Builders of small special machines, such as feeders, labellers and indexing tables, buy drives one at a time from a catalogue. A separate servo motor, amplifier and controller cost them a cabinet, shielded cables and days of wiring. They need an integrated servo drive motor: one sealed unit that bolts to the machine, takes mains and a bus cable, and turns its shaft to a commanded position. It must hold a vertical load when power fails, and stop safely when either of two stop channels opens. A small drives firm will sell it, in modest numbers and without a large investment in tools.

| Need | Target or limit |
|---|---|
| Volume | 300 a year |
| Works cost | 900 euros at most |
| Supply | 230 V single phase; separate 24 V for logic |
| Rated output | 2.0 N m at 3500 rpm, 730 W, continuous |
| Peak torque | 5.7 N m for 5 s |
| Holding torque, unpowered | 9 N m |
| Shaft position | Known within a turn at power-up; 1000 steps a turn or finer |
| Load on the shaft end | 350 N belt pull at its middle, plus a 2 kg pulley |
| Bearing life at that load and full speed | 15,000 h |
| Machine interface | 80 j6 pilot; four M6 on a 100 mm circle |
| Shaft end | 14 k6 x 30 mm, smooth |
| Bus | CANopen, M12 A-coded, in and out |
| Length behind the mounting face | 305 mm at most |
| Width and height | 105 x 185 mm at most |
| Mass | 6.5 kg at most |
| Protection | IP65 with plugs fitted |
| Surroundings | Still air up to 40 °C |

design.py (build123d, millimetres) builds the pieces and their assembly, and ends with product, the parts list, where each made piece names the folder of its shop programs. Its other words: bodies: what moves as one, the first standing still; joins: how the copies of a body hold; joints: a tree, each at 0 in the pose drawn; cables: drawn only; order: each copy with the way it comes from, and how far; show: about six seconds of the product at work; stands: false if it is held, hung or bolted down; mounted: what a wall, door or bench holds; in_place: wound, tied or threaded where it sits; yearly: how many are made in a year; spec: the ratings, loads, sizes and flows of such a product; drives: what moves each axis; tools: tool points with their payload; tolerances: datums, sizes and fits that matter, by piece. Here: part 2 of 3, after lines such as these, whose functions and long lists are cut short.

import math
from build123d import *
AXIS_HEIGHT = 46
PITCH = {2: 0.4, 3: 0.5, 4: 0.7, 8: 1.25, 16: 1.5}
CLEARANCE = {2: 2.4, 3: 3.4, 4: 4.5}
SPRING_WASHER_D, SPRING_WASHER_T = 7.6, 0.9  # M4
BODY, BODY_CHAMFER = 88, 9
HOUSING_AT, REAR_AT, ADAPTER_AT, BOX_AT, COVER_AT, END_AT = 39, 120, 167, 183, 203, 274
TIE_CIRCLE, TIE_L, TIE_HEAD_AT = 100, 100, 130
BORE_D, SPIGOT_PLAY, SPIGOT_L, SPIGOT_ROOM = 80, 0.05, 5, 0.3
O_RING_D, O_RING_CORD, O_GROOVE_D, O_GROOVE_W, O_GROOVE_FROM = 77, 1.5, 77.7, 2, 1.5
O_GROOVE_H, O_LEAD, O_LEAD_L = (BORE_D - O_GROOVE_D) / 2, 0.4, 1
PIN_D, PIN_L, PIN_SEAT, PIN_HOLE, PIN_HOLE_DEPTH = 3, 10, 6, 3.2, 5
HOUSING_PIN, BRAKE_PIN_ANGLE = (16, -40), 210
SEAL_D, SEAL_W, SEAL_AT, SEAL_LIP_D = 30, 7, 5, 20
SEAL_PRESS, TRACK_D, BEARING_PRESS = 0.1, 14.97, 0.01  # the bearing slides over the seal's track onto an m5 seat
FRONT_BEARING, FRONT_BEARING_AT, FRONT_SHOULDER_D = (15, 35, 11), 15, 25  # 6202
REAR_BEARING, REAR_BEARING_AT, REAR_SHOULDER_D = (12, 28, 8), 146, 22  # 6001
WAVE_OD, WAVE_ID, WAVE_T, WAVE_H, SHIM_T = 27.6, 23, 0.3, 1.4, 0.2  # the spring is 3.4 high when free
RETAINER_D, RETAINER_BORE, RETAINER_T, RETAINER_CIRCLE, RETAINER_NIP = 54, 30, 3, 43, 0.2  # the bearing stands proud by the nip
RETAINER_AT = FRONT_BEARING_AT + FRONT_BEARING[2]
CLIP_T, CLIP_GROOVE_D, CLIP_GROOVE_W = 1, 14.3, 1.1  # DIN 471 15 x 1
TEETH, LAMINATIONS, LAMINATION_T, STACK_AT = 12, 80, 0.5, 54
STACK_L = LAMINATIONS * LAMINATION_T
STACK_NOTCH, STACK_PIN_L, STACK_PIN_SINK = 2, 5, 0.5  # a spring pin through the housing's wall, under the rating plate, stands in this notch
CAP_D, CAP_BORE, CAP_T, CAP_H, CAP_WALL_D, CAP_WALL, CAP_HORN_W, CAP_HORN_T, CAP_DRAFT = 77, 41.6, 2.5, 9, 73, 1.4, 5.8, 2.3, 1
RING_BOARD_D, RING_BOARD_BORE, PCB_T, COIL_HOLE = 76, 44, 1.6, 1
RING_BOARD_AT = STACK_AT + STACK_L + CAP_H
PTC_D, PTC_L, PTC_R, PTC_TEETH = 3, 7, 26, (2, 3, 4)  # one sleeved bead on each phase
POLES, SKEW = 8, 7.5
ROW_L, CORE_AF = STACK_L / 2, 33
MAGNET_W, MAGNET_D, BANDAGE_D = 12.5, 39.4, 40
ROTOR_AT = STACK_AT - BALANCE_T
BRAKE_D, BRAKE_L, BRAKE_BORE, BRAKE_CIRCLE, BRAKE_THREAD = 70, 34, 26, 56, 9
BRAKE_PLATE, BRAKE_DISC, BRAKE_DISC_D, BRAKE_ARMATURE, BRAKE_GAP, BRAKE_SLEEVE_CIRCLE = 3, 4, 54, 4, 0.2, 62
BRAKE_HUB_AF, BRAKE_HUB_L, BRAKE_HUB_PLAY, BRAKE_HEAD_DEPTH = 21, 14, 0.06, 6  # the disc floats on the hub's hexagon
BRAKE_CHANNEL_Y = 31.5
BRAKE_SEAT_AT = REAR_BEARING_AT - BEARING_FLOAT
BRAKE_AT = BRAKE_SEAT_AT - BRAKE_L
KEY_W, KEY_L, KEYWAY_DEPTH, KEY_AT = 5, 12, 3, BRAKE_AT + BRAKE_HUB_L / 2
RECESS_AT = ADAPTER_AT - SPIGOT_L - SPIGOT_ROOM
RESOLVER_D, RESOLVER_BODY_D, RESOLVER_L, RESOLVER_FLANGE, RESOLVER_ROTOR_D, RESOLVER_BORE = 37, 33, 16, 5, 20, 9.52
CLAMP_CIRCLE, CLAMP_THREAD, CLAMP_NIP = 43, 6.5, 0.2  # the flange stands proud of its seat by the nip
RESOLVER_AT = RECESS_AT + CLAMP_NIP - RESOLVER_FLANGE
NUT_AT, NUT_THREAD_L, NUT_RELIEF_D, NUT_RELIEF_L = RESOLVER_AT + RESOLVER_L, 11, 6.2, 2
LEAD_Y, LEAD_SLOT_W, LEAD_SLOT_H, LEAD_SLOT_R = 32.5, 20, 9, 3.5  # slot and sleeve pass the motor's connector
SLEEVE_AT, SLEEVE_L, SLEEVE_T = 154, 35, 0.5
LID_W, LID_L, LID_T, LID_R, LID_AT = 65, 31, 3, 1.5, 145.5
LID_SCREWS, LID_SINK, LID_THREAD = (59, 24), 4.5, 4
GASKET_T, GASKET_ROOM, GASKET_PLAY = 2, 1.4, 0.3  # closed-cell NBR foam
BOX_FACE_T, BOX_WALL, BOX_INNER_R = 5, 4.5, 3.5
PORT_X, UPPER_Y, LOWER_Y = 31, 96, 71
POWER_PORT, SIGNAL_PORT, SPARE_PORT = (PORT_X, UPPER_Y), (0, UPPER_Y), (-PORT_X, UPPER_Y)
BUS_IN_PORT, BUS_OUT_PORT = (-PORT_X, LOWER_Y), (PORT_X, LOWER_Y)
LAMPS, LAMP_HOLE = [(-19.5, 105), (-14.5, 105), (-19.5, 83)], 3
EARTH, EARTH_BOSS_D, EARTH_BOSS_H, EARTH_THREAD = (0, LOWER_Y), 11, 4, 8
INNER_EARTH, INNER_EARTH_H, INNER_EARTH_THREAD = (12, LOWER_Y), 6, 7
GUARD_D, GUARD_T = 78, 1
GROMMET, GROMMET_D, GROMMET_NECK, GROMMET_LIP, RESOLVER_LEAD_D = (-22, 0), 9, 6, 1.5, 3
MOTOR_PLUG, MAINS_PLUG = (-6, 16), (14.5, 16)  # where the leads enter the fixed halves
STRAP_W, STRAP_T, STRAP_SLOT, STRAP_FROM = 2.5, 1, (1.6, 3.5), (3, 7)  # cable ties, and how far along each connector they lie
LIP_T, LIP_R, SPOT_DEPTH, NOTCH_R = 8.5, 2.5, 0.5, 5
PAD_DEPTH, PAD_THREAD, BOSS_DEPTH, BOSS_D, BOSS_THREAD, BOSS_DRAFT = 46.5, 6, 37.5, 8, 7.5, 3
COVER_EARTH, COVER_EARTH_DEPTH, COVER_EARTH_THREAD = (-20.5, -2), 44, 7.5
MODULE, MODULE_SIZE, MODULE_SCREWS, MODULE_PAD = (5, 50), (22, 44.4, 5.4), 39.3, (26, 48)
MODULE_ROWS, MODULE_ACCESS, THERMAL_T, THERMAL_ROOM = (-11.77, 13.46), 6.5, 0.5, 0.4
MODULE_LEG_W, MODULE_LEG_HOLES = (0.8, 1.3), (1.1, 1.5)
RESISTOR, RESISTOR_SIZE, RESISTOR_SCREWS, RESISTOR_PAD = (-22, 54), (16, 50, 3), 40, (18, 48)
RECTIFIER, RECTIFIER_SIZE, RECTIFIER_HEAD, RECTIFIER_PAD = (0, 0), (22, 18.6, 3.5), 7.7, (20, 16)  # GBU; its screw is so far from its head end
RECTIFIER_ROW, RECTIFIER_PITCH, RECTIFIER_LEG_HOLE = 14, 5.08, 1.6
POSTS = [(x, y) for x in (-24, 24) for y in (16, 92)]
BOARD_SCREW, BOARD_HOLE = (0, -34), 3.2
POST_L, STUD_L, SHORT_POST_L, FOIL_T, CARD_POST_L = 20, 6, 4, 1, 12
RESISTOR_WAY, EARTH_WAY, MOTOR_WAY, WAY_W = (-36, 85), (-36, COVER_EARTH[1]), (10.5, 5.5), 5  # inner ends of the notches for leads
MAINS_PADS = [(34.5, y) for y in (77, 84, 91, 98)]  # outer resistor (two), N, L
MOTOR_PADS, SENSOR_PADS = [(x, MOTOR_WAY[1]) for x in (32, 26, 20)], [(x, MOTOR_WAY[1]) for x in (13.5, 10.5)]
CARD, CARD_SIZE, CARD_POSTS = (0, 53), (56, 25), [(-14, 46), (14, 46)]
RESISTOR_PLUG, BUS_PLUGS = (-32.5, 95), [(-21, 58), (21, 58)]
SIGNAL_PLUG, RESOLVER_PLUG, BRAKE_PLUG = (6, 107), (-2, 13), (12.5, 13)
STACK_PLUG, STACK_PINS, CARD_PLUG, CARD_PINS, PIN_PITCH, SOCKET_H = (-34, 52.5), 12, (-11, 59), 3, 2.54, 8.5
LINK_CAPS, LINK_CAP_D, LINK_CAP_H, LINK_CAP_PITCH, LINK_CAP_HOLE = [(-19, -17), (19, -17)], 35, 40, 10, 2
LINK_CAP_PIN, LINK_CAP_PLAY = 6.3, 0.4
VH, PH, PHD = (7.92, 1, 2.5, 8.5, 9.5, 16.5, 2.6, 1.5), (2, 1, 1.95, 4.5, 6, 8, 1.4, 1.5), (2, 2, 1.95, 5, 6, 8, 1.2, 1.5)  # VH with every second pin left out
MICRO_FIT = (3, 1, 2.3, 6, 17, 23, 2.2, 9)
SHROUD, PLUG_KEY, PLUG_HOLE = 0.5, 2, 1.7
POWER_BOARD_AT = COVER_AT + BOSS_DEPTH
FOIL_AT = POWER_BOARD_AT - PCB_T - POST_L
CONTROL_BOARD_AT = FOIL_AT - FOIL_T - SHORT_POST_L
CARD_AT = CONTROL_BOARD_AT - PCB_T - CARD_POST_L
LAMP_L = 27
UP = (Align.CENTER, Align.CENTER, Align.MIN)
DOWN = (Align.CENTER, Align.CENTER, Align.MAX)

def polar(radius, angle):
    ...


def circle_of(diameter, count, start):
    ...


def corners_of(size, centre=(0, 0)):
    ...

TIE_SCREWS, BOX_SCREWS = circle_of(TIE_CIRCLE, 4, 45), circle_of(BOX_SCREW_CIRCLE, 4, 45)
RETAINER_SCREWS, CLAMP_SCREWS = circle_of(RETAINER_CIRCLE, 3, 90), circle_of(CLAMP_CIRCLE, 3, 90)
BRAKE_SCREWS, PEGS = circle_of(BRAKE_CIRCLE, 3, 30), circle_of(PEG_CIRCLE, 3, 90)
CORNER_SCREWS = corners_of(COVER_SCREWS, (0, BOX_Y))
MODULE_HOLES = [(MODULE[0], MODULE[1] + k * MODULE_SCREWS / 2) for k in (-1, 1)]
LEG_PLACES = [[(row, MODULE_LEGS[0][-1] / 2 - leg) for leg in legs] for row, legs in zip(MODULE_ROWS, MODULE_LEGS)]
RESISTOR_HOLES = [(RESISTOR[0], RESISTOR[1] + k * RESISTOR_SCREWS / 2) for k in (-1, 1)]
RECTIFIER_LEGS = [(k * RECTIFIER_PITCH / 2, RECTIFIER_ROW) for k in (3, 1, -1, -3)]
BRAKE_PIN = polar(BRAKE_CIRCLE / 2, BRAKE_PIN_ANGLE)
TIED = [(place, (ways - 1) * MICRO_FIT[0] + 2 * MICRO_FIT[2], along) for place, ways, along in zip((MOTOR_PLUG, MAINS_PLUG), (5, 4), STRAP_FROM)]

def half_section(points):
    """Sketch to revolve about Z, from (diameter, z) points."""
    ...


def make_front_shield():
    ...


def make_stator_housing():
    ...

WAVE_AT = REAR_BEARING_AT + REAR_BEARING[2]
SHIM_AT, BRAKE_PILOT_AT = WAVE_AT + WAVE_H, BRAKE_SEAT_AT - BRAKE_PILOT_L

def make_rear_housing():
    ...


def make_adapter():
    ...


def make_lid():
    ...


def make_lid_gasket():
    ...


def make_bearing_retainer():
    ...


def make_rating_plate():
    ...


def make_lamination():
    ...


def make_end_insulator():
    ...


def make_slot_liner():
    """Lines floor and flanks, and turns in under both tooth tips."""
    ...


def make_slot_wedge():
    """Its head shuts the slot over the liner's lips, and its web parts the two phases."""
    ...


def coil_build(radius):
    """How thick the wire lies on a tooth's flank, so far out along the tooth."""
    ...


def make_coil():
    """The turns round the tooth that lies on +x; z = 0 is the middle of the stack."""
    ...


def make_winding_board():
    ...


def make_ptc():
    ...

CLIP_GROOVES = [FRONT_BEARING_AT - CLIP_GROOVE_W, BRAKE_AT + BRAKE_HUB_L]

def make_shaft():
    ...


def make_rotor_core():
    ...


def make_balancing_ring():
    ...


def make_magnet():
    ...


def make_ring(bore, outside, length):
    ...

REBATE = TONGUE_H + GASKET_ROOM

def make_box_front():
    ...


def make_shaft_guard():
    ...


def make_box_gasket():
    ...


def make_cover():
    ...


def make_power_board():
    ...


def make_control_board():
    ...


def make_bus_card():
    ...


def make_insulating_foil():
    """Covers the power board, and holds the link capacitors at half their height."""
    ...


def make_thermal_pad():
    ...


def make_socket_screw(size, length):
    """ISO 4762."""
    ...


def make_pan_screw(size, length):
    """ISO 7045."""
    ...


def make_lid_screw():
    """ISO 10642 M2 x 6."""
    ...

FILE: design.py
def make_standoff(length, stud=0):
    """M3, 5.5 across flats; one with a stud is tapped as deep as that is long."""
    with BuildPart() as standoff:
        with BuildSketch():
            RegularPolygon(2.75, 6, major_radius=False)
        extrude(amount=length)
        with Locations((0, 0, length)):
            Hole(1.5, stud or None)
        if stud:
            Cylinder(1.5, stud, align=DOWN)
    return standoff.part


def make_lock_nut():
    """ISO 7040 M8."""
    with BuildPart() as nut:
        with BuildSketch():
            RegularPolygon(6.5, 6, major_radius=False)
        extrude(amount=9.2)
        revolve(half_section([(8, 0), (13, 0), (15.1, 0.8), (15.1, 6), (13, 6.8), (12.2, 6.8), (12.2, 8.3), (10.4, 9.2), (8, 9.2)]), Axis.Z, mode=Mode.INTERSECT)
    return nut.part


def make_inner_ring(bearing):
    bore, outside, width = bearing
    land = bore + 0.32 * (outside - bore)
    with BuildPart() as ring:
        revolve(half_section([(bore + 0.6, 0), (land, 0), (land, width), (bore + 0.6, width), (bore, width - 0.3), (bore, 0.3)]), Axis.Z)
    return ring.part


def make_outer_ring(bearing):
    bore, outside, width = bearing
    shield, land = bore + 0.32 * (outside - bore) + 0.1, outside - 0.32 * (outside - bore)
    with BuildPart() as ring:
        revolve(half_section([(shield, 0.3), (land, 0.3), (land, 0), (outside - 0.6, 0), (outside, 0.3), (outside, width - 0.3),
                              (outside - 0.6, width), (land, width), (land, width - 0.3), (shield, width - 0.3)]), Axis.Z)
    return ring.part


def make_wave_spring():
    rise = (WAVE_H - WAVE_T) / 2
    edges = [Edge.make_spline([(*polar(d / 2, a), rise + rise * math.cos(math.radians(3 * a))) for a in range(0, 360, 10)], periodic=True) for d in (WAVE_ID, WAVE_OD)]
    with BuildPart() as spring:
        extrude(Face.make_surface_from_curves(*edges), amount=WAVE_T, dir=(0, 0, 1))
    return spring.part


def make_circlip():
    inner, back, lug, gap, wide, eye = CLIP_GROOVE_D / 2, 2.2, 3.6, 3.3, 3.4, 1.7
    across = (gap + wide) / 2
    with BuildPart() as clip:
        with BuildSketch():
            with Locations((0, 0.2 * back)):
                Circle(inner + 0.8 * back)
            with Locations((-across, -0.6 * inner), (across, -0.6 * inner)):
                Rectangle(wide, inner + lug, align=(Align.CENTER, Align.MAX))
            Circle(inner + lug, mode=Mode.INTERSECT)
            Circle(inner, mode=Mode.SUBTRACT)
            Rectangle(gap, inner + 2 * lug, align=(Align.CENTER, Align.MAX), mode=Mode.SUBTRACT)
            down = math.sqrt((inner + lug - eye) ** 2 - across**2)
            with Locations((-across, -down), (across, -down)):
                Circle(eye / 2, mode=Mode.SUBTRACT)
        extrude(amount=CLIP_T)
    return clip.part


def make_spring_pin(length=PIN_L):
    """ISO 8752, a little over its hole's size."""
    with BuildPart() as pin:
        Cylinder(PIN_D / 2 + 0.02, length, align=UP)
        chamfer(pin.edges().filter_by(GeomType.CIRCLE), 0.3)
        Hole(PIN_D / 2 - 0.6)
        Box(PIN_D, 0.3, length, align=(Align.MIN, Align.CENTER, Align.MIN), mode=Mode.SUBTRACT)
    return pin.part


def make_key():
    with BuildPart() as key:
        with BuildSketch():
            SlotOverall(KEY_L, KEY_W)
        extrude(amount=KEY_W)
        chamfer(key.edges().filter_by(Plane.XY), 0.3)
    return key.part


def make_o_ring(middle=(O_GROOVE_D + BORE_D) / 2):
    """As it sits, stretched onto its groove."""
    with BuildPart() as ring:
        Torus(middle / 2, O_RING_CORD / 2)
    return ring.part


def make_seal_case():
    with BuildPart() as case:
        revolve(half_section([(SEAL_LIP_D, 0), (SEAL_D - 0.8, 0), (SEAL_D + SEAL_PRESS, 0.4), (SEAL_D + SEAL_PRESS, SEAL_W - 0.4), (SEAL_D - 0.8, SEAL_W),
                              (SEAL_D - 2, SEAL_W), (SEAL_D - 2, 0.8), (SEAL_LIP_D, 0.8)]), Axis.Z)
    return case.part


def make_seal_lip():
    shaft = TRACK_D
    with BuildPart() as lip:
        revolve(half_section([(shaft, 0.1), (shaft + 2, 0), (SEAL_LIP_D, 0), (SEAL_LIP_D, 0.8), (SEAL_D - 2, 0.8), (SEAL_D - 2, 2), (shaft + 4.2, 2), (shaft + 3.6, 3),
                              (shaft + 5, 5.5), (shaft + 4.2, 6.5), (shaft + 3, 6.5), (shaft, 5), (shaft + 2.8, 1.8), (shaft, 0.6)]), Axis.Z)
    return lip.part


BRAKE_SLEEVES = circle_of(BRAKE_SLEEVE_CIRCLE, 3, 30)
ARMATURE_FROM = BRAKE_PLATE + BRAKE_DISC + BRAKE_GAP
MAGNET_FROM = ARMATURE_FROM + BRAKE_ARMATURE + BRAKE_GAP


def brake_outline():
    with BuildSketch() as outline:
        Circle(BRAKE_D / 2)
        Circle(BRAKE_BORE / 2, mode=Mode.SUBTRACT)
        with Locations((0, BRAKE_CHANNEL_Y)):  # channel for the leads
            Rectangle(LEAD_SLOT_W, LEAD_SLOT_H, align=(Align.CENTER, Align.MIN), mode=Mode.SUBTRACT)
    return outline.sketch


def make_brake_body():
    with BuildPart() as body:
        extrude(brake_outline(), amount=BRAKE_PLATE)
        extrude(Plane.XY.offset(MAGNET_FROM) * brake_outline(), amount=BRAKE_L - MAGNET_FROM)
        with Locations(*BRAKE_SLEEVES):
            Cylinder(2.5, MAGNET_FROM, align=UP)
        with Locations(Plane.XY.offset(BRAKE_L)), Locations(*BRAKE_SCREWS):
            Hole(2, BRAKE_THREAD)
        with Locations((*BRAKE_PIN, BRAKE_L)):
            Hole(PIN_HOLE / 2, PIN_HOLE_DEPTH)
    return body.part


def make_brake_armature():
    with BuildPart() as plate:
        extrude(brake_outline(), amount=BRAKE_ARMATURE)
        with Locations(*BRAKE_SLEEVES):
            Hole(2.55)
    return plate.part


def make_brake_hub():
    with BuildPart() as hub:
        with BuildSketch():
            RegularPolygon(BRAKE_HUB_AF / 2, 6, major_radius=False, rotation=30)
            Circle(FRONT_BEARING[0] / 2 + 0.01, mode=Mode.SUBTRACT)
        extrude(amount=BRAKE_HUB_L)
        chamfer(hub.edges().filter_by(GeomType.CIRCLE), 0.3)
        Box(KEY_W + 0.02, FRONT_BEARING[0] / 2 + 2.3, BRAKE_HUB_L, align=(Align.CENTER, Align.MIN, Align.MIN), mode=Mode.SUBTRACT)
    return hub.part


def make_brake_disc():
    with BuildPart() as disc:
        with BuildSketch():
            Circle(BRAKE_DISC_D / 2)
            RegularPolygon((BRAKE_HUB_AF + BRAKE_HUB_PLAY) / 2, 6, major_radius=False, rotation=30, mode=Mode.SUBTRACT)
        extrude(amount=BRAKE_DISC)
    return disc.part


def make_resolver_stator():
    bore, flange = RESOLVER_ROTOR_D + 0.6, RESOLVER_D - 0.02
    with BuildPart() as stator:
        revolve(half_section([(bore, 0), (flange - 0.6, 0), (flange, 0.3), (flange, RESOLVER_FLANGE), (RESOLVER_BODY_D, RESOLVER_FLANGE),
                              (RESOLVER_BODY_D, RESOLVER_L), (bore, RESOLVER_L)]), Axis.Z)
    return stator.part


def make_resolver_rotor():
    with BuildPart() as rotor:
        revolve(half_section([(RESOLVER_BORE, 0.3), (RESOLVER_BORE + 0.6, 0), (14, 0), (14, 1), (RESOLVER_ROTOR_D, 1), (RESOLVER_ROTOR_D, RESOLVER_L - 1),
                              (14, RESOLVER_L - 1), (14, RESOLVER_L), (RESOLVER_BORE, RESOLVER_L)]), Axis.Z)
    return rotor.part


# Connectors: the box's face is z = 0
M12_CIRCLE, M12_START, BUS_OUT_TURN = 5, 15, 13
M12_CONTACTS = [(0, 0), *circle_of(M12_CIRCLE, 4, M12_START)]
POWER_CONTACTS = [(0, 0), *circle_of(8.4, 6, 40)]
SIGNAL_CONTACTS = [(0, 0), *circle_of(4.6, 6, 0), *circle_of(9, 12, 15)]
PORT_L, M12_PLUG_H, M12_SOCKET_H, POWER_H, RING_NUT_H = 7, 14.5, 12.5, 19, 3
SOCKET_RING_D, SOCKET_FLANGE_D = 18, 24


def make_m12_shell(profile):
    """IEC 61076-2-101 panel connector with an 18 mm hexagon, screwed in by M16 x 1.5."""
    with BuildPart() as shell:
        with BuildSketch():
            RegularPolygon(9, 6, major_radius=False, rotation=30)
            Circle(10.1, mode=Mode.INTERSECT)
            Circle(7, mode=Mode.SUBTRACT)
        extrude(amount=2.5)
        revolve(half_section([(10, -PORT_L), (15, -PORT_L), (16, 0.5 - PORT_L), (16, 2.5), (15.5, 2.5), (15.5, 4), (14.5, 4.5), *profile]), Axis.Z)
    return shell.part


M12_PLUG = [(12, 4.5), (12, M12_PLUG_H - 1), (11, M12_PLUG_H), (10, M12_PLUG_H)]
M12_SOCKET = [(13.5, 4.5), (13.5, M12_SOCKET_H - 0.3), (13, M12_SOCKET_H), (11.5, M12_SOCKET_H), (11.5, 3), (10, 3)]


def make_insert(profile, contacts, hole, depth):
    """A connector's insulator, with the contact cavities in its face."""
    with BuildPart() as insert:
        revolve(half_section(profile), Axis.Z)
        with Locations(Plane.XY.offset(profile[-1][1])), Locations(*contacts):
            Hole(hole / 2, depth)
    return insert.part


M12_PLUG_INSERT = [(0, -PORT_L), (10, -PORT_L), (10, M12_PLUG_H), (8.4, M12_PLUG_H), (8.4, 6), (0, 6)]
M12_SOCKET_INSERT = [(0, -PORT_L), (10, -PORT_L), (10, 3), (8.2, 3), (8.2, M12_SOCKET_H - 0.5), (0, M12_SOCKET_H - 0.5)]
POWER_INSERT = [(0, -PORT_L), (11, -PORT_L), (11, 2), (13.5, 2), (13.5, POWER_H - 0.5), (0, POWER_H - 0.5)]
SIGNAL_INSERT = [(0, -12), (12, -12), (12, -8), (15.5, -8), (15.5, -2), (0, -2)]


def make_contact(diameter, length):
    with BuildPart() as contact:
        Cylinder(diameter / 2, length, align=UP)
        chamfer(contact.edges().group_by(Axis.Z)[-1], diameter / 5)
    return contact.part


def make_power_shell():
    with BuildPart() as shell:
        revolve(half_section([(11, -PORT_L), (15, -PORT_L), (16, 0.5 - PORT_L), (16, 0), (19.5, 0), (19.5, 5), (18.5, 5.5), (17, 5.5), (17, 6.5), (18.5, 7), (18.5, 12),
                              (17, 13), (15.5, 13), (15.5, POWER_H - 0.3), (15, POWER_H), (13.5, POWER_H), (13.5, 2), (11, 2)]), Axis.Z)
        with BuildSketch():  # spanner flats
            Circle(11)
            RegularPolygon(9, 6, major_radius=False, mode=Mode.SUBTRACT)
        extrude(amount=5.5, mode=Mode.SUBTRACT)
        with Locations((*polar(7.25, -15), POWER_H)):  # coding notch
            Box(3, 1.5, 2, rotation=(0, 0, -15), align=DOWN, mode=Mode.SUBTRACT)
    return shell.part


def make_signal_shell():
    """IEC 61076-2-106 M16 socket, fitted from behind."""
    groove_d, floor = SOCKET_RING_D + 2 * O_GROOVE_W, -BOX_FACE_T - O_GROOVE_H
    with BuildPart() as shell:
        revolve(half_section([(12, -12), (16, -12), (16, -BOX_FACE_T - 2), (SOCKET_FLANGE_D, -BOX_FACE_T - 2), (SOCKET_FLANGE_D, -BOX_FACE_T),
                              (groove_d, -BOX_FACE_T), (groove_d, floor), (18, floor), (18, RING_NUT_H - 0.3),
                              (17.4, RING_NUT_H), (16, RING_NUT_H), (15.5, RING_NUT_H - 0.3), (15.5, -8), (12, -8)]), Axis.Z)
    return shell.part


def make_ring_nut():
    with BuildPart() as nut:
        revolve(half_section([(18, 0), (20.5, 0), (20.5, RING_NUT_H - 0.4), (19.7, RING_NUT_H), (18, RING_NUT_H)]), Axis.Z)
        with Locations((0, 0, RING_NUT_H)):
            Box(22, 1, 1, rotation=(0, 0, 40), align=DOWN, mode=Mode.SUBTRACT)
    return nut.part


def make_blanking_plug():
    with BuildPart() as plug:
        revolve(half_section([(0, -PORT_L), (15, -PORT_L), (16, 0.5 - PORT_L), (16, 0), (21, 0), (21, 2.5), (0, 2.5)]), Axis.Z)
        fillet(plug.edges().group_by(Axis.Z)[-1], 1.5)
        with BuildSketch(Plane.XY.offset(2.5)):
            RegularPolygon(2.5, 6, major_radius=False)
        extrude(amount=-4, mode=Mode.SUBTRACT)
    return plug.part


def make_light_guide():
    barbs = [corner for z in (-BOX_FACE_T, -BOX_FACE_T / 2) for corner in ((2.8, z), (LAMP_HOLE + 0.1, z + 0.5), (LAMP_HOLE + 0.1, z + 1.5), (2.8, z + 1.5))]
    with BuildPart() as guide:
        revolve(half_section([(0, -LAMP_L), (2.8, -LAMP_L), *barbs, (2.8, 0), (3.6, 0), (3.6, 1.5), (0, 1.5)]), Axis.Z)
        fillet(guide.edges().group_by(Axis.Z)[-1], 1.3)
    return guide.part


def make_spring_washer():
    """DIN 127 B M4, pressed flat."""
    with BuildPart() as washer:
        Cylinder(SPRING_WASHER_D / 2, SPRING_WASHER_T, align=UP)
        Hole(2.05)
        Box(SPRING_WASHER_D, 0.4, SPRING_WASHER_T, align=(Align.MIN, Align.CENTER, Align.MIN), mode=Mode.SUBTRACT)
    return washer.part


def make_grommet():
    with BuildPart() as grommet:
        revolve(half_section([(RESOLVER_LEAD_D, -GROMMET_LIP), (GROMMET_D, -GROMMET_LIP), (GROMMET_D, 0), (GROMMET_NECK, 0), (GROMMET_NECK, GUARD_T),
                              (GROMMET_D, GUARD_T), (GROMMET_D, GUARD_T + GROMMET_LIP), (RESOLVER_LEAD_D, GUARD_T + GROMMET_LIP)]), Axis.Z)
    return grommet.part


def make_cable_tie(wide):
    """Drawn tight round so wide a connector and the guard; z = 0 is the guard's back."""
    high = GUARD_T + MICRO_FIT[3]
    with BuildPart() as tie:
        with BuildSketch(Plane.XZ), Locations((0, high / 2)):
            RectangleRounded(wide + 2 * STRAP_T, high + 2 * STRAP_T, STRAP_T)
            Rectangle(wide, high, mode=Mode.SUBTRACT)
        extrude(amount=STRAP_W / 2, both=True)
        with Locations((wide / 2 - 3, 0, high)):
            Box(4.5, 4.5, 3.5, align=UP)  # its lock
    return tie.part


def make_lead_sleeve():
    """Round sleeving, as it lies flattened in the leads' slot."""
    with BuildPart() as sleeve:
        with BuildSketch():
            RectangleRounded(LEAD_SLOT_W - 0.1, LEAD_SLOT_H - 0.1, LEAD_SLOT_R - 0.05)
            offset(amount=-SLEEVE_T, mode=Mode.SUBTRACT)
        extrude(amount=SLEEVE_L)
    return sleeve.part


LUG_T, LUG_L, LUG_BARREL = 0.8, 12, 3.4
TAB_W, TAB_FROM, TAB_L, RECEPTACLE_L = 6.3, 6, 8, 16  # IEC 61210 flat tab 6.3 x 0.8


def make_ring_terminal(hole):
    with BuildPart() as lug:
        with BuildSketch():
            Circle(hole / 2 + 1.7)
            Rectangle(LUG_L, LUG_BARREL - 0.4, align=(Align.MIN, Align.CENTER))
            Circle(hole / 2, mode=Mode.SUBTRACT)
        extrude(amount=LUG_T)
        with BuildSketch(Plane.YZ.offset(LUG_L)), Locations((0, LUG_BARREL / 2 + 0.1)):
            Circle(LUG_BARREL / 2)
        extrude(amount=-5)
    return lug.part


def make_earth_tab():
    with BuildPart() as tab:
        with BuildSketch():
            Circle(4)
            Rectangle(TAB_FROM + TAB_L, TAB_W, align=(Align.MIN, Align.CENTER))
            chamfer(vertices().group_by(Axis.X)[-1], 0.8)
            Circle(2.15, mode=Mode.SUBTRACT)
        extrude(amount=LUG_T)
    return tab.part


def make_tab_receptacle():
    """In the tab's coordinates."""
    with BuildPart() as receptacle:
        with BuildSketch(Plane.YZ.offset(TAB_FROM)):
            with Locations((0, -0.4)):
                RectangleRounded(TAB_W + 1.2, 3, 0.8, align=(Align.CENTER, Align.MIN))
            Rectangle(TAB_W, LUG_T, align=(Align.CENTER, Align.MIN), mode=Mode.SUBTRACT)
        extrude(amount=TAB_L + 0.5)
        with BuildSketch(Plane.YZ.offset(TAB_FROM + TAB_L + 0.2)), Locations((0, LUG_BARREL / 2 - 0.4)):
            Circle(LUG_BARREL / 2)
        extrude(amount=RECEPTACLE_L - TAB_L - 0.2)
    return receptacle.part


MODULE_STAND = PAD_DEPTH - THERMAL_ROOM - BOSS_DEPTH  # from the heat face to the board


def make_power_module():
    """SDIP-25L; its heat face is z = 0."""
    wide, long, high = MODULE_SIZE
    with BuildPart() as module:
        Box(wide, long, high, align=UP)
        for row, places, leg in zip(MODULE_ROWS, LEG_PLACES, MODULE_LEG_W):
            with Locations(*[(row / 2, y, high - 2) for _, y in places]):
                Box(abs(row), leg, 0.5)
            with Locations(*[(x, y, high - 2.25) for x, y in places]):
                Box(0.5, leg, MODULE_STAND + PCB_T + 1 - high + 2.25, align=UP)
        with Locations((0, -MODULE_SCREWS / 2), (0, MODULE_SCREWS / 2)):
            Hole(BOARD_HOLE / 2)
    return module.part


def make_rectifier():
    """It lies on its back, z = 0, with its legs bent up to the board."""
    wide, long, high = RECTIFIER_SIZE
    with BuildPart() as rectifier:
        with Locations((0, -RECTIFIER_HEAD)):
            Box(wide, long, high, align=(Align.CENTER, Align.MIN, Align.MIN))
        with Locations(*[(x, y / 2, high / 2) for x, y in RECTIFIER_LEGS]):
            Box(1.2, RECTIFIER_ROW, 0.5)
        with Locations(*[(x, y, high / 2 - 0.25) for x, y in RECTIFIER_LEGS]):
            Box(1.2, 0.5, PAD_DEPTH - BOSS_DEPTH + PCB_T + 1.25 - high / 2, align=UP)
        Hole(CLEARANCE[3] / 2)
    return rectifier.part


def make_braking_resistor():
    with BuildPart() as resistor:
        with BuildSketch():
            RectangleRounded(*RESISTOR_SIZE[:2], 2)
            with GridLocations(0, RESISTOR_SCREWS, 1, 2):
                Circle(CLEARANCE[3] / 2, mode=Mode.SUBTRACT)
        extrude(amount=RESISTOR_SIZE[2])
    return resistor.part


def make_link_capacitor():
    with BuildPart() as can:
        Cylinder(LINK_CAP_D / 2, LINK_CAP_H, align=UP)
        fillet(can.edges().group_by(Axis.Z)[-1], 1)
        with Locations((0, 0, 4)):
            Torus(LINK_CAP_D / 2 + 0.3, 1, mode=Mode.SUBTRACT)
        with GridLocations(LINK_CAP_PITCH, 0, 2, 1):
            Box(0.8, 1.5, LINK_CAP_PIN, align=DOWN)
    return can.part


def make_pin_socket(pins):
    with BuildPart() as socket:
        Box(2 * PIN_PITCH, pins * PIN_PITCH, SOCKET_H, align=UP)
        with BuildSketch(Plane.XY.offset(SOCKET_H)), GridLocations(PIN_PITCH, PIN_PITCH, 2, pins):
            Rectangle(0.9, 0.9)
        extrude(amount=-6.5, mode=Mode.SUBTRACT)
    return socket.part


def make_pin_header(pins, gap):
    """Header that bridges so wide a gap between two boards, with the socket."""
    with BuildPart() as header:
        Box(2 * PIN_PITCH, pins * PIN_PITCH, PIN_PITCH, align=UP)
        with GridLocations(PIN_PITCH, PIN_PITCH, 2, pins):
            Box(0.64, 0.64, gap - SOCKET_H + 5, align=UP)
    return header.part


def plug_outline(series, ways):
    """A lead's plug from above, with the rib that keys it."""
    pitch, _, end, wide = series[:4]
    with BuildSketch() as outline:
        Rectangle((ways - 1) * pitch + 2 * (end - SHROUD), wide - 2 * SHROUD)
        Rectangle(PLUG_KEY, wide / 2, align=(Align.CENTER, Align.MIN))
    return outline.sketch


def make_lead_socket(series, ways):
    pitch, _, end, wide, high, *_, floor = series
    with BuildPart() as socket:
        Box((ways - 1) * pitch + 2 * end, wide, high, align=UP)
        extrude(Plane.XY.offset(floor) * plug_outline(series, ways), amount=high, mode=Mode.SUBTRACT)
    return socket.part


def make_lead_plug(series, ways):
    pitch, rows, *_, high, cavity, floor = series
    with BuildPart() as plug:
        extrude(Plane.XY.offset(floor) * plug_outline(series, ways), amount=high - floor)
        with BuildSketch(Plane.XY.offset(high)), GridLocations(pitch, pitch, ways, rows):
            Rectangle(cavity, cavity)
        extrude(amount=-1, mode=Mode.SUBTRACT)
    return plug.part


# ---------------------------------------------------------------- assembly
def point(station, place=(0, 0)):
    return [place[0], station, AXIS_HEIGHT + place[1]]


def rearward(station, place=(0, 0), turn=0):
    """A piece's z points to the rear, its y up."""
    return Location(Plane(origin=point(station, place), x_dir=(-1, 0, 0), z_dir=(0, 1, 0))) * Rot(0, 0, turn)


def forward(station, place=(0, 0), turn=0):
    """A piece's z points to the shaft end, its y up."""
    return Location(Plane(origin=point(station, place), x_dir=(1, 0, 0), z_dir=(0, -1, 0))) * Rot(0, 0, turn)


def on_top(height, x=0, along=0):
    return Location(point(LID_AT + along, (x, BODY / 2 + height)))


O_RING_FROM = O_GROOVE_FROM + O_GROOVE_W / 2
BOX_FLOOR_AT = BOX_AT + BOX_FACE_T
INNER_EARTH_AT = BOX_FLOOR_AT + INNER_EARTH_H
PAD_AT = COVER_AT + PAD_DEPTH
POWER_TOP_AT, CONTROL_TOP_AT, CARD_TOP_AT = POWER_BOARD_AT - PCB_T, CONTROL_BOARD_AT - PCB_T, CARD_AT - PCB_T
GUARD_AT, COVER_EARTH_AT = BOX_FLOOR_AT + GUARD_T, COVER_AT + COVER_EARTH_DEPTH
PTC_AT = STACK_AT + STACK_L + CAP_T + coil_build(PTC_R + PTC_D / 2)
WASHER_T, LUG_TURN = 0.8, 125
INLINE_AT = GUARD_AT + MICRO_FIT[3] / 2
MOTOR_SEAT, MAINS_SEAT = (Location(Plane(origin=point(INLINE_AT, place), x_dir=(-1, 0, 0), z_dir=(0, 0, -1))) for place in (MOTOR_PLUG, MAINS_PLUG))
BUS_LEAD_AT = CARD_TOP_AT - PH[3] / 2
BUS_SEATS = [forward(BUS_LEAD_AT, (x - math.copysign(PH[7], x), y)) * Rot(0, math.copysign(90, x), math.copysign(90, x)) for x, y in BUS_PLUGS]

if __name__ == "__main__":
    lamination, insulator, liner, coil = make_lamination(), make_end_insulator(), make_slot_liner(), make_coil()

    core, balancing_ring, magnet = make_rotor_core(), make_balancing_ring(), make_magnet()
    o_ring, circlip, light_guide, lid_screw = make_o_ring(), make_circlip(), make_light_guide(), make_lid_screw()
    tie_screw, brake_screw, box_screw, cover_screw = (make_socket_screw(4, length) for length in (TIE_L, 16, 35, 16))
    retainer_screw, clamp_screw = make_socket_screw(3, 10), make_socket_screw(3, 6)
    board_screw, module_screw, resistor_screw, earth_screw = make_pan_screw(3, 5), make_pan_screw(3, 10), make_pan_screw(3, 8), make_pan_screw(4, 8)
    clamp_washer, earth_washer, spring_washer = make_ring(3.2, 9, WASHER_T), make_ring(4.3, 9, WASHER_T), make_spring_washer()
    post, short_post, card_post, post_screw = make_standoff(POST_L, STUD_L), make_ring(3.2, 6, SHORT_POST_L), make_standoff(CARD_POST_L), make_pan_screw(3, 12)
    earth_lug, bus_socket, bus_plug = make_ring_terminal(4.3), make_lead_socket(PH, 3), make_lead_plug(PH, 3)
    capacitor, bus_pin, signal_contact = make_link_capacitor(), make_contact(1, 10.5), make_contact(0.9, 2.7)
    wedge, ptc, spring_pin = make_slot_wedge(), make_ptc(), make_spring_pin()
    motor_tie, mains_tie = (rearward(BOX_FLOOR_AT, (x, y - along)) * make_cable_tie(wide) for (x, y), wide, along in TIED)
    assembly = Compound(children=[
        rearward(0) * make_front_shield(),  # Front shield-1
        rearward(0) * make_stator_housing(),  # Stator housing-1
        rearward(0) * make_rear_housing(),  # Rear housing-1
        rearward(0) * make_adapter(),  # Adapter-1
        *[rearward(at) * o_ring for at in (HOUSING_AT + O_RING_FROM, REAR_AT - O_RING_FROM, ADAPTER_AT - O_RING_FROM, BOX_AT + O_GROOVE_H / 2)],  # O-ring
        *[rearward(TIE_HEAD_AT, place) * tie_screw for place in TIE_SCREWS],  # Tie screw
        *[rearward(at) * Pos(*place) * spring_pin for at, place in ((HOUSING_AT + PIN_SEAT - PIN_L, HOUSING_PIN), (REAR_AT - PIN_SEAT, HOUSING_PIN), (BRAKE_SEAT_AT + PIN_SEAT - PIN_L, BRAKE_PIN))],  # Clocking pin
        Location(Plane.YZ.offset(BODY / 2 - STACK_PIN_SINK - STACK_PIN_L)) * Pos(STACK_AT + STACK_L / 2, AXIS_HEIGHT) * make_spring_pin(STACK_PIN_L),  # Stack pin-1
        on_top(-GASKET_ROOM) * make_lid_gasket(),  # Lid gasket-1
        on_top(0) * make_lid(),  # Lid-1
        *[on_top(LID_T, *place) * lid_screw for place in corners_of(LID_SCREWS)],  # Lid screw
        Location(Plane.YZ.offset(BODY / 2)) * Pos((HOUSING_AT + REAR_AT) / 2, AXIS_HEIGHT) * make_rating_plate(),  # Rating plate-1
        rearward(SEAL_AT) * make_seal_case(),  # Seal case-1
        rearward(SEAL_AT) * make_seal_lip(),  # Seal lip-1
        rearward(FRONT_BEARING_AT) * make_outer_ring(FRONT_BEARING),  # Front bearing outer ring-1
        rearward(FRONT_BEARING_AT) * make_inner_ring(FRONT_BEARING),  # Front bearing inner ring-1
        rearward(RETAINER_AT) * make_bearing_retainer(),  # Bearing retainer-1
        *[rearward(RETAINER_AT + RETAINER_T, place) * retainer_screw for place in RETAINER_SCREWS],  # Retainer screw
        rearward(REAR_BEARING_AT) * make_outer_ring(REAR_BEARING),  # Rear bearing outer ring-1
        rearward(REAR_BEARING_AT) * make_inner_ring(REAR_BEARING),  # Rear bearing inner ring-1
        rearward(WAVE_AT) * make_wave_spring(),  # Wave spring-1
        rearward(SHIM_AT) * make_ring(20, REAR_BEARING[1] - 0.1, SHIM_T),  # Shim-1
        *[rearward(STACK_AT + k * LAMINATION_T) * lamination for k in range(LAMINATIONS)],  # Stator lamination
        *[place * insulator for place in (forward(STACK_AT), rearward(STACK_AT + STACK_L))],  # End insulator
        *[rearward(STACK_AT - CAP_T, turn=(k + 0.5) * 360 / TEETH) * liner for k in range(TEETH)],  # Slot liner
        *[rearward(STACK_AT + STACK_L / 2, turn=k * 360 / TEETH) * coil for k in range(TEETH)],  # Stator coil
        *[rearward(STACK_AT + STACK_L / 2, turn=(k + 0.5) * 360 / TEETH) * wedge for k in range(TEETH)],  # Slot wedge
        *[rearward(PTC_AT, turn=k * 360 / TEETH) * Pos(PTC_R, 0) * ptc for k in PTC_TEETH],  # PTC sensor
        rearward(RING_BOARD_AT) * make_winding_board(),  # Winding board-1
        rearward(0) * make_shaft(),  # Shaft-1
        *[rearward(STACK_AT + row * ROW_L, turn=row * SKEW) * core for row in (0, 1)],  # Rotor core
        *[rearward(at) * balancing_ring for at in (ROTOR_AT, STACK_AT + STACK_L)],  # Balancing ring
        *[rearward(STACK_AT + row * ROW_L, turn=row * SKEW + k * 360 / POLES) * magnet for row in (0, 1) for k in range(POLES)],  # Rotor magnet
        rearward(STACK_AT) * make_ring(MAGNET_D, BANDAGE_D, STACK_L),  # Magnet bandage-1
        *[rearward(at) * circlip for at in (FRONT_BEARING_AT - CLIP_T, CLIP_GROOVES[1])],  # Circlip
        Location(point(KEY_AT, (0, FRONT_BEARING[0] / 2 - KEYWAY_DEPTH)), (0, 0, 90)) * make_key(),  # Brake key-1
        rearward(BRAKE_AT) * make_brake_body(),  # Brake body-1
        rearward(BRAKE_AT + ARMATURE_FROM) * make_brake_armature(),  # Brake armature-1
        rearward(BRAKE_AT) * make_brake_hub(),  # Brake hub-1
        rearward(BRAKE_AT + BRAKE_PLATE + BRAKE_GAP / 2) * make_brake_disc(),  # Brake disc-1
        *[rearward(RECESS_AT - BRAKE_HEAD_DEPTH, place) * brake_screw for place in BRAKE_SCREWS],  # Brake screw
        rearward(RESOLVER_AT) * make_resolver_stator(),  # Resolver stator-1
        rearward(RESOLVER_AT) * make_resolver_rotor(),  # Resolver rotor-1
        rearward(NUT_AT) * make_lock_nut(),  # Resolver nut-1
        *[rearward(RECESS_AT + CLAMP_NIP, place) * clamp_washer for place in CLAMP_SCREWS],  # Clamp washer
        *[rearward(RECESS_AT + CLAMP_NIP + WASHER_T, place) * clamp_screw for place in CLAMP_SCREWS],  # Clamp screw
        rearward(SLEEVE_AT, (0, LEAD_Y)) * make_lead_sleeve(),  # Lead sleeve-1
        forward(BOX_AT) * make_box_front(),  # Box front-1
        forward(GUARD_AT) * make_shaft_guard(),  # Shaft guard-1
        forward(GUARD_AT, GROMMET) * make_grommet(),  # Resolver grommet-1
        *[rearward(GUARD_AT, place) * box_screw for place in BOX_SCREWS],  # Box screw
        forward(BOX_AT, BUS_IN_PORT) * make_m12_shell(M12_PLUG),  # Bus plug shell-1
        forward(BOX_AT, BUS_IN_PORT) * make_insert(M12_PLUG_INSERT, M12_CONTACTS, 1, 3),  # Bus plug insert-1
        *[forward(BOX_AT, BUS_IN_PORT) * Pos(x, y, M12_PLUG_INSERT[-1][1] - 3) * bus_pin for x, y in M12_CONTACTS],  # Bus plug pin
        forward(BOX_AT, BUS_OUT_PORT, BUS_OUT_TURN) * make_m12_shell(M12_SOCKET),  # Bus socket shell-1
        forward(BOX_AT, BUS_OUT_PORT, BUS_OUT_TURN) * make_insert(M12_SOCKET_INSERT, M12_CONTACTS, 1.4, 6),  # Bus socket insert-1
        forward(BOX_AT, POWER_PORT) * make_power_shell(),  # Power receptacle shell-1
        forward(BOX_AT, POWER_PORT) * make_insert(POWER_INSERT, POWER_CONTACTS, 3.4, 9),  # Power receptacle insert-1
        forward(BOX_AT, SIGNAL_PORT) * make_signal_shell(),  # Signal socket shell-1
        forward(BOX_AT, SIGNAL_PORT) * make_insert(SIGNAL_INSERT, SIGNAL_CONTACTS, 0.9, 3),  # Signal socket insert-1
        *[forward(BOX_AT, SIGNAL_PORT) * Pos(x, y, SIGNAL_INSERT[-1][1] - 3) * signal_contact for x, y in SIGNAL_CONTACTS],  # Signal socket contact
        forward(BOX_FLOOR_AT + O_GROOVE_H / 2, SIGNAL_PORT) * make_o_ring(SOCKET_RING_D + O_RING_CORD),  # Socket O-ring-1
        forward(BOX_AT, SIGNAL_PORT) * make_ring_nut(),  # Signal socket nut-1
        forward(BOX_AT, SPARE_PORT) * make_blanking_plug(),  # Blanking plug-1
        *[forward(BOX_AT, place) * light_guide for place in LAMPS],  # Light guide
        forward(BOX_AT - EARTH_BOSS_H, EARTH) * earth_washer,  # Earth washer-1
        *[place * earth_lug for place in (rearward(INNER_EARTH_AT, INNER_EARTH, LUG_TURN), forward(COVER_EARTH_AT, COVER_EARTH, 180))],  # Earth lug
        rearward(INNER_EARTH_AT + LUG_T, INNER_EARTH) * make_earth_tab(),  # Earth tab-1
        rearward(INNER_EARTH_AT + LUG_T, INNER_EARTH) * make_tab_receptacle(),  # Earth lead plug-1
        *[place * spring_washer for place in (forward(BOX_AT - EARTH_BOSS_H - WASHER_T, EARTH), rearward(INNER_EARTH_AT + 2 * LUG_T, INNER_EARTH), forward(COVER_EARTH_AT - LUG_T, COVER_EARTH))],  # Spring washer
        forward(BOX_AT - EARTH_BOSS_H - WASHER_T - SPRING_WASHER_T, EARTH, 20) * earth_screw,  # Earth screw-1
        rearward(INNER_EARTH_AT + 2 * LUG_T + SPRING_WASHER_T, INNER_EARTH) * earth_screw,  # Earth screw-2
        forward(COVER_EARTH_AT - LUG_T - SPRING_WASHER_T, COVER_EARTH) * earth_screw,  # Earth screw-3
        rearward(COVER_AT - REBATE) * make_box_gasket(),  # Box gasket-1
        rearward(COVER_AT) * make_cover(),  # Cover-1
        *[rearward(COVER_AT + LIP_T - SPOT_DEPTH, place) * cover_screw for place in CORNER_SCREWS],  # Cover screw
        forward(PAD_AT, RESISTOR) * make_braking_resistor(),  # Braking resistor-1
        *[forward(PAD_AT - RESISTOR_SIZE[2], place) * resistor_screw for place in RESISTOR_HOLES],  # Resistor screw
        forward(PAD_AT, MODULE) * make_thermal_pad(),  # Thermal pad-1
        forward(PAD_AT - THERMAL_ROOM, MODULE) * make_power_module(),  # Power module-1
        *[forward(PAD_AT - THERMAL_ROOM - MODULE_SIZE[2], place) * module_screw for place in MODULE_HOLES],  # Module screw
        forward(PAD_AT, RECTIFIER) * make_rectifier(),  # Rectifier-1
        forward(PAD_AT - RECTIFIER_SIZE[2], RECTIFIER) * resistor_screw,  # Rectifier screw-1
        forward(POWER_BOARD_AT) * make_power_board(),  # Power board-1
        *[forward(POWER_TOP_AT, place) * capacitor for place in LINK_CAPS],  # Link capacitor
        forward(POWER_TOP_AT, STACK_PLUG) * make_pin_header(STACK_PINS, POWER_TOP_AT - CONTROL_BOARD_AT),  # Stacking header-1
        forward(POWER_TOP_AT, BOARD_SCREW) * resistor_screw,  # Power board screw-1
        *[forward(POWER_TOP_AT, place) * post for place in POSTS],  # Long spacer
        forward(FOIL_AT) * make_insulating_foil(),  # Insulating foil-1
        *[forward(FOIL_AT - FOIL_T, place) * short_post for place in POSTS],  # Short spacer
        forward(CONTROL_BOARD_AT) * make_control_board(),  # Control board-1
        rearward(CONTROL_BOARD_AT, STACK_PLUG) * make_pin_socket(STACK_PINS),  # Stacking socket-1
        forward(CONTROL_TOP_AT, CARD_PLUG) * make_pin_socket(CARD_PINS),  # Card socket-1
        *[forward(CONTROL_TOP_AT, place) * card_post for place in CARD_POSTS],  # Card spacer
        forward(CARD_AT) * make_bus_card(),  # Bus card-1
        rearward(CARD_AT, CARD_PLUG) * make_pin_header(CARD_PINS, CARD_POST_L),  # Card header-1
        *[forward(CONTROL_TOP_AT, place) * post_screw for place in POSTS],  # Control board screw
        *[rearward(CONTROL_BOARD_AT, place) * board_screw for place in CARD_POSTS],  # Card screw
        *[forward(CARD_TOP_AT, place) * board_screw for place in CARD_POSTS],  # Card screw
        MAINS_SEAT * make_lead_socket(MICRO_FIT, 4),  # Mains header-1
        MAINS_SEAT * make_lead_plug(MICRO_FIT, 4),  # Mains lead plug-1
        MOTOR_SEAT * make_lead_socket(MICRO_FIT, 5),  # Motor header-1
        MOTOR_SEAT * make_lead_plug(MICRO_FIT, 5),  # Motor lead plug-1
        motor_tie,  # Motor tie-1
        mains_tie,  # Mains tie-1
        forward(POWER_TOP_AT, RESISTOR_PLUG, 90) * make_lead_socket(VH, 2),  # Resistor header-1
        forward(POWER_TOP_AT, RESISTOR_PLUG, 90) * make_lead_plug(VH, 2),  # Resistor lead plug-1
        forward(CONTROL_TOP_AT, SIGNAL_PLUG) * make_lead_socket(PHD, 10),  # Signal header-1
        forward(CONTROL_TOP_AT, SIGNAL_PLUG) * make_lead_plug(PHD, 10),  # Signal lead plug-1
        forward(CONTROL_TOP_AT, RESOLVER_PLUG) * make_lead_socket(PH, 6),  # Resolver header-1
        forward(CONTROL_TOP_AT, RESOLVER_PLUG) * make_lead_plug(PH, 6),  # Resolver lead plug-1
        forward(CONTROL_TOP_AT, BRAKE_PLUG) * make_lead_socket(PH, 2),  # Brake header-1
        forward(CONTROL_TOP_AT, BRAKE_PLUG) * make_lead_plug(PH, 2),  # Brake lead plug-1
        *[seat * bus_socket for seat in BUS_SEATS],  # Bus header
        *[seat * bus_plug for seat in BUS_SEATS],  # Bus lead plug
    ])


# ---------------------------------------------------------------- product
BLACK = "#141b25 paint"
AHEAD, BEHIND, ABOVE, BELOW, RIGHT, LEFT = [0, -1, 0], [0, 1, 0], [0, 0, 1], [0, 0, -1], [1, 0, 0], [-1, 0, 0]


def copies(name, count, first=1):
    return [f"{name}-{k}" for k in range(first, first + count)]


def made(folder, material, finish, **more):
    return {"folder": folder, "material": material, "finish": finish, **more}


def bought(name, material, finish, grams, **more):
    return {"bought": name, "material": material, "finish": finish, "grams": grams, **more}


def thread(male, d, start, end, pitch=None, place=(0, 0)):
    return {"male": male, "d": d, "pitch": pitch or PITCH[d], "from": [*place, start], "to": [*place, end]}


def band(size, diameter, z):
    """The limits of the round face of that diameter at that height."""
    return {"features": [{"at": [diameter / 2, 0, z], "size": size}]}


def put(names, way, travel):
    return {"put": [names] if isinstance(names, str) else names, "from": way, "travel": travel}


def cable(d, colour, *corners):
    """A lead along straight runs between (station, place) corners, each bent to a radius of three diameters."""
    points = [Vector(point(*corner)) for corner in corners]
    ways = [(b - a).normalized() for a, b in zip(points, points[1:])]
    stops = [(points[0], ways[0])]
    for corner, before, after in zip(points[1:], ways, ways[1:]):
        back = 3 * d * math.tan(math.radians(before.get_angle(after)) / 2)
        stops += [(corner - before * back, before), (corner + after * back, after)]
    stops += [(points[-1], ways[-1])]
    stops = [stop for k, stop in enumerate(stops) if k == 0 or (stop[0] - stops[k - 1][0]).length > d / 2]
    return {"d": d, "finish": f"{colour} plastic", "through": [["frame", [round(v, 2) for v in at], [round(v, 3) for v in way]] for at, way in stops]}


def beside(place, right=0, up=0):
    return place[0] + right, place[1] + up


def row(place, series, ways, upright=False):
    """Where a plug's wires enter it, from left to right or upward."""
    return [beside(place, *((k - (ways - 1) / 2) * series[0], 0)[::-1 if upright else 1]) for k in range(ways)]


POWER_PLUG_AT, CONTROL_PLUG_AT, PORT_AT = POWER_TOP_AT - VH[5] + 1, CONTROL_TOP_AT - PH[5] + 1, BOX_AT + PORT_L
# Leads at mains potential have three layers of ETFE, which is reinforced insulation: 0.75 mm2 for power, 0.25 mm2 for the PTC.
# The 24 V leads are PTFE wire for 600 V, as are the inner braking resistor's, which stay behind the foil.
POWER_LEAD_D, SENSOR_LEAD_D, EARTH_COLOUR = 1.8, 1.2, "#9db52c"
BEND = 3 * POWER_LEAD_D + 0.2
LOWER_LAYER, UPPER_LAYER = BRAKE_CHANNEL_Y + 1.1, BRAKE_CHANNEL_Y + 3.4  # of the leads in the channel over the brake
CHANNEL_PITCH, CHANNEL_X = 2.8, -2.2
MOTOR_PINS, MAINS_PINS = row(MOTOR_PLUG, MICRO_FIT, 5), row(MAINS_PLUG, MICRO_FIT, 4)
MAINS_LANES = [32.5 + 2 * k for k in range(4)]  # along the right wall
CROSS_FROM, CROSS_TO, CROSS_GAP = FOIL_AT - 1, POWER_TOP_AT - 3, 2.5

# Each lead that crosses from box to cover lies in a loop, so that the cover opens 40 mm with all plugs in.
MOTOR_LOOP_AT, BRAKE_LOOP_AT, RESOLVER_LOOP_AT, SIGNAL_LOOP_AT, MAINS_LOOP_AT, EARTH_LOOP_AT = 197, 199, 199.5, 197.5, 203, 191.5
MOTOR_LOOP_Y, BRAKE_LOOP_X, RESOLVER_LOOP_Y, SIGNAL_LOOP_Y, MAINS_LOOP_Y, BUS_LOOP_Y, SIGNAL_LOOP = -22, 29, 33, 77, -13, 41, 5


def to_motor_header(k):
    """Corners from the wiring pocket, through the sleeve, to a way of the motor's connector."""
    lane, pin = (CHANNEL_X + CHANNEL_PITCH * (k - 2), LOWER_LAYER), MOTOR_PINS[k]
    return (SLEEVE_AT - 3, lane), (INLINE_AT, lane), (INLINE_AT, beside(pin, 0, 4)), (INLINE_AT, pin)


def phase_lead(k, colour, pad):
    start, channel = (-pad[0], pad[1]), (6.5 * (k - 1), LOWER_LAYER)
    return cable(POWER_LEAD_D, colour, (RING_BOARD_AT + PCB_T, start), (BRAKE_AT - 2, channel), (BRAKE_AT + 3, channel),
                 (BRAKE_AT + MAGNET_FROM + 4, to_motor_header(k)[0][1]), *to_motor_header(k))


def ptc_place(tooth, radius=PTC_R, along=0):
    x, y = polar(radius, tooth * 360 / TEETH)
    across = polar(along, tooth * 360 / TEETH + 90)
    return -x - across[0], y + across[1]


def ptc_lead(k, tooth):
    level, over, inside = PTC_AT + PTC_D / 2, RING_BOARD_AT + PCB_T + 3.6, ptc_place(tooth, RING_BOARD_BORE / 2 - 1.5)
    channel = (math.copysign(3.2, inside[0]), UPPER_LAYER)
    return cable(SENSOR_LEAD_D, "white", (level, ptc_place(tooth, PTC_R - PTC_D / 2)), (level, inside), (over, inside), (over, (channel[0], inside[1] + 7)),
                 (over, channel), (BRAKE_AT + MAGNET_FROM + 10, channel), (BRAKE_SEAT_AT - 5, (to_motor_header(k)[0][1][0], UPPER_LAYER)), *to_motor_header(k))


def ptc_link(tooth):
    return cable(SENSOR_LEAD_D, "white", *[(PTC_AT + PTC_D / 2, ptc_place(tooth + k, along=way * PTC_L / 2)) for k, way in ((0, 1), (1, -1))])


def motor_tail(k, d, colour, lane, pad):
    """From the motor's plug along a lane to the power board. The outer phases change sides behind the foil, over and under the middle one."""
    pin, low, passing = MOTOR_PINS[k], MOTOR_LOOP_Y - 2.2 * (4 - k), beside(MOTOR_PADS[1], 0, math.copysign(CROSS_GAP, lane[0] - pad[0]))
    crossing = [(CROSS_FROM, lane), ((CROSS_FROM + CROSS_TO) / 2, passing), (CROSS_TO, pad)] if lane != pad else []
    return cable(d, colour, (INLINE_AT, beside(pin, 0, 1 - MICRO_FIT[5])), (INLINE_AT, (pin[0], low)), (MOTOR_LOOP_AT, (lane[0], low)), (MOTOR_LOOP_AT, lane),
                 *crossing, (POWER_TOP_AT, pad))


def brake_lead(k, colour):
    start, lane, pin = BRAKE_AT + MAGNET_FROM + 10, (6 + 1.5 * k, UPPER_LAYER - 1), row(BRAKE_PLUG, PH, 2)[k]
    level, low = BRAKE_LOOP_AT - 1.5 * k, pin[1] + 10
    return cable(1.2, colour, (start, (lane[0], BRAKE_CHANNEL_Y)), (start + 4, lane), (level, lane), (level, (BRAKE_LOOP_X, lane[1])), (level, (BRAKE_LOOP_X, low)),
                 (level, (pin[0], low)), (level, pin), (CONTROL_PLUG_AT, pin))


def resolver_lead():
    start, low = (-(RESOLVER_BODY_D + RESOLVER_ROTOR_D) / 4, 0), CONTROL_PLUG_AT - 10
    return cable(RESOLVER_LEAD_D, "grey", (NUT_AT, start), (BOX_AT, GROMMET), (RESOLVER_LOOP_AT, GROMMET), (RESOLVER_LOOP_AT, (GROMMET[0], RESOLVER_LOOP_Y)),
                 (low, (RESOLVER_PLUG[0], RESOLVER_LOOP_Y)), (low, RESOLVER_PLUG), (CONTROL_PLUG_AT - 1, RESOLVER_PLUG))


def mains_lead(k, colour, contact, lift):
    """From the receptacle to the mains connector."""
    start, lane, pin, level = beside(POWER_PORT, *POWER_CONTACTS[contact]), MAINS_LANES[k] + 1.5, MAINS_PINS[k], PORT_AT + BEND + lift
    return cable(POWER_LEAD_D, colour, (PORT_AT, start), (level, start), (level, (lane, UPPER_Y - 14)), (INLINE_AT, (lane, LOWER_Y - 3)),
                 (INLINE_AT, (lane, 56 - 1.5 * k)), (INLINE_AT, (pin[0], 36 - 1.5 * k)), (INLINE_AT, pin))


def mains_tail(k, colour):
    """From the mains plug to the power board."""
    pin, lane, low, pad = MAINS_PINS[k], MAINS_LANES[3 - k], MAINS_LOOP_Y - 2 * (3 - k), MAINS_PADS[3 - k]
    return cable(POWER_LEAD_D, colour, (INLINE_AT, beside(pin, 0, 1 - MICRO_FIT[5])), (INLINE_AT, (pin[0], low)), (INLINE_AT, (lane, low)), (INLINE_AT, (lane, 10)),
                 (MAINS_LOOP_AT, (lane, 35)), (MAINS_LOOP_AT, (lane, pad[1])), (FOIL_AT + 2, (lane, pad[1])), (POWER_TOP_AT - 5, pad), (POWER_TOP_AT, pad))


def signal_lead(lane, contact, pin):
    start, bottom = beside(SIGNAL_PORT, *contact), (lane, SIGNAL_LOOP_Y)
    return cable(0.8, "grey", (BOX_AT - SIGNAL_INSERT[0][1], start), (SIGNAL_LOOP_AT, start), (SIGNAL_LOOP_AT, bottom), (SIGNAL_LOOP_AT + SIGNAL_LOOP, bottom),
                 (SIGNAL_LOOP_AT + SIGNAL_LOOP, pin), (CONTROL_PLUG_AT, pin))


def bus_lead(k, colour, port, turn, pin):
    """From an M12 contact to the bus card. The middle lead starts at the middle contact, the others at two neighbouring ones."""
    side, layer = math.copysign(1, port[0]), PORT_AT + 5.2 + 1.2 * (2 - k)
    contact = polar(M12_CIRCLE / 2 * abs(k - 1), M12_START + turn + 45 * (k + 2))
    start, down, up = beside(port, *contact), port[0] + side * 8, port[0] + side * (1.2 * k - 1)
    return cable(1, colour, (PORT_AT, start), (layer, start), (layer, (down, port[1] - 11)), (layer, (down, BUS_LOOP_Y)), (layer, (up, BUS_LOOP_Y)),
                 (BUS_LEAD_AT, (up, pin[1])), (BUS_LEAD_AT, beside(pin, side * (PH[5] - PH[7] - 1))))


def resistor_lead(k, pin):
    start_at, top, notch = PAD_AT - RESISTOR_SIZE[2] + 1, POWER_PLUG_AT - 3.6, beside(RESISTOR_WAY, -0.2 - 1.6 * k, 1.6 * k - 0.8)
    start = (RESISTOR[0] + 5 * (k - 0.5), RESISTOR[1] + RESISTOR_SIZE[1] / 2)
    return cable(1.2, "white", (start_at, start), (start_at, (start[0], notch[1])), (start_at, notch), (top, notch), (top, pin), (POWER_PLUG_AT, pin))


LUG_AXIS = LUG_BARREL / 2 + 0.1
LUG_MOUTH, COVER_LUG_MOUTH = beside(INNER_EARTH, *polar(LUG_L, 180 - LUG_TURN)), beside(COVER_EARTH, -LUG_L)
TAB_MOUTH, EARTH_LANE = beside(INNER_EARTH, -TAB_FROM - RECEPTACLE_L), COVER_LUG_MOUTH[0] - BEND
FIRST_LUG_AT, TAB_AT, COVER_LUG_AT = INNER_EARTH_AT + LUG_AXIS, INNER_EARTH_AT + LUG_T + LUG_BARREL / 2 - 0.4, COVER_EARTH_AT - LUG_AXIS
SIGNAL_PINS = [beside(pin, 0, up) for pin in row(SIGNAL_PLUG, PHD, 10) for up in (-1, 1)]
PHASE_COLOURS, MAINS_COLOURS = ("grey", "black", "brown"), ("brown", "blue", "red", "orange")  # W, V, U
BUS_COLOURS = ("white", "blue", "black")  # CAN_H, CAN_L, 0 V; upward at the card's right header, downward at its left one
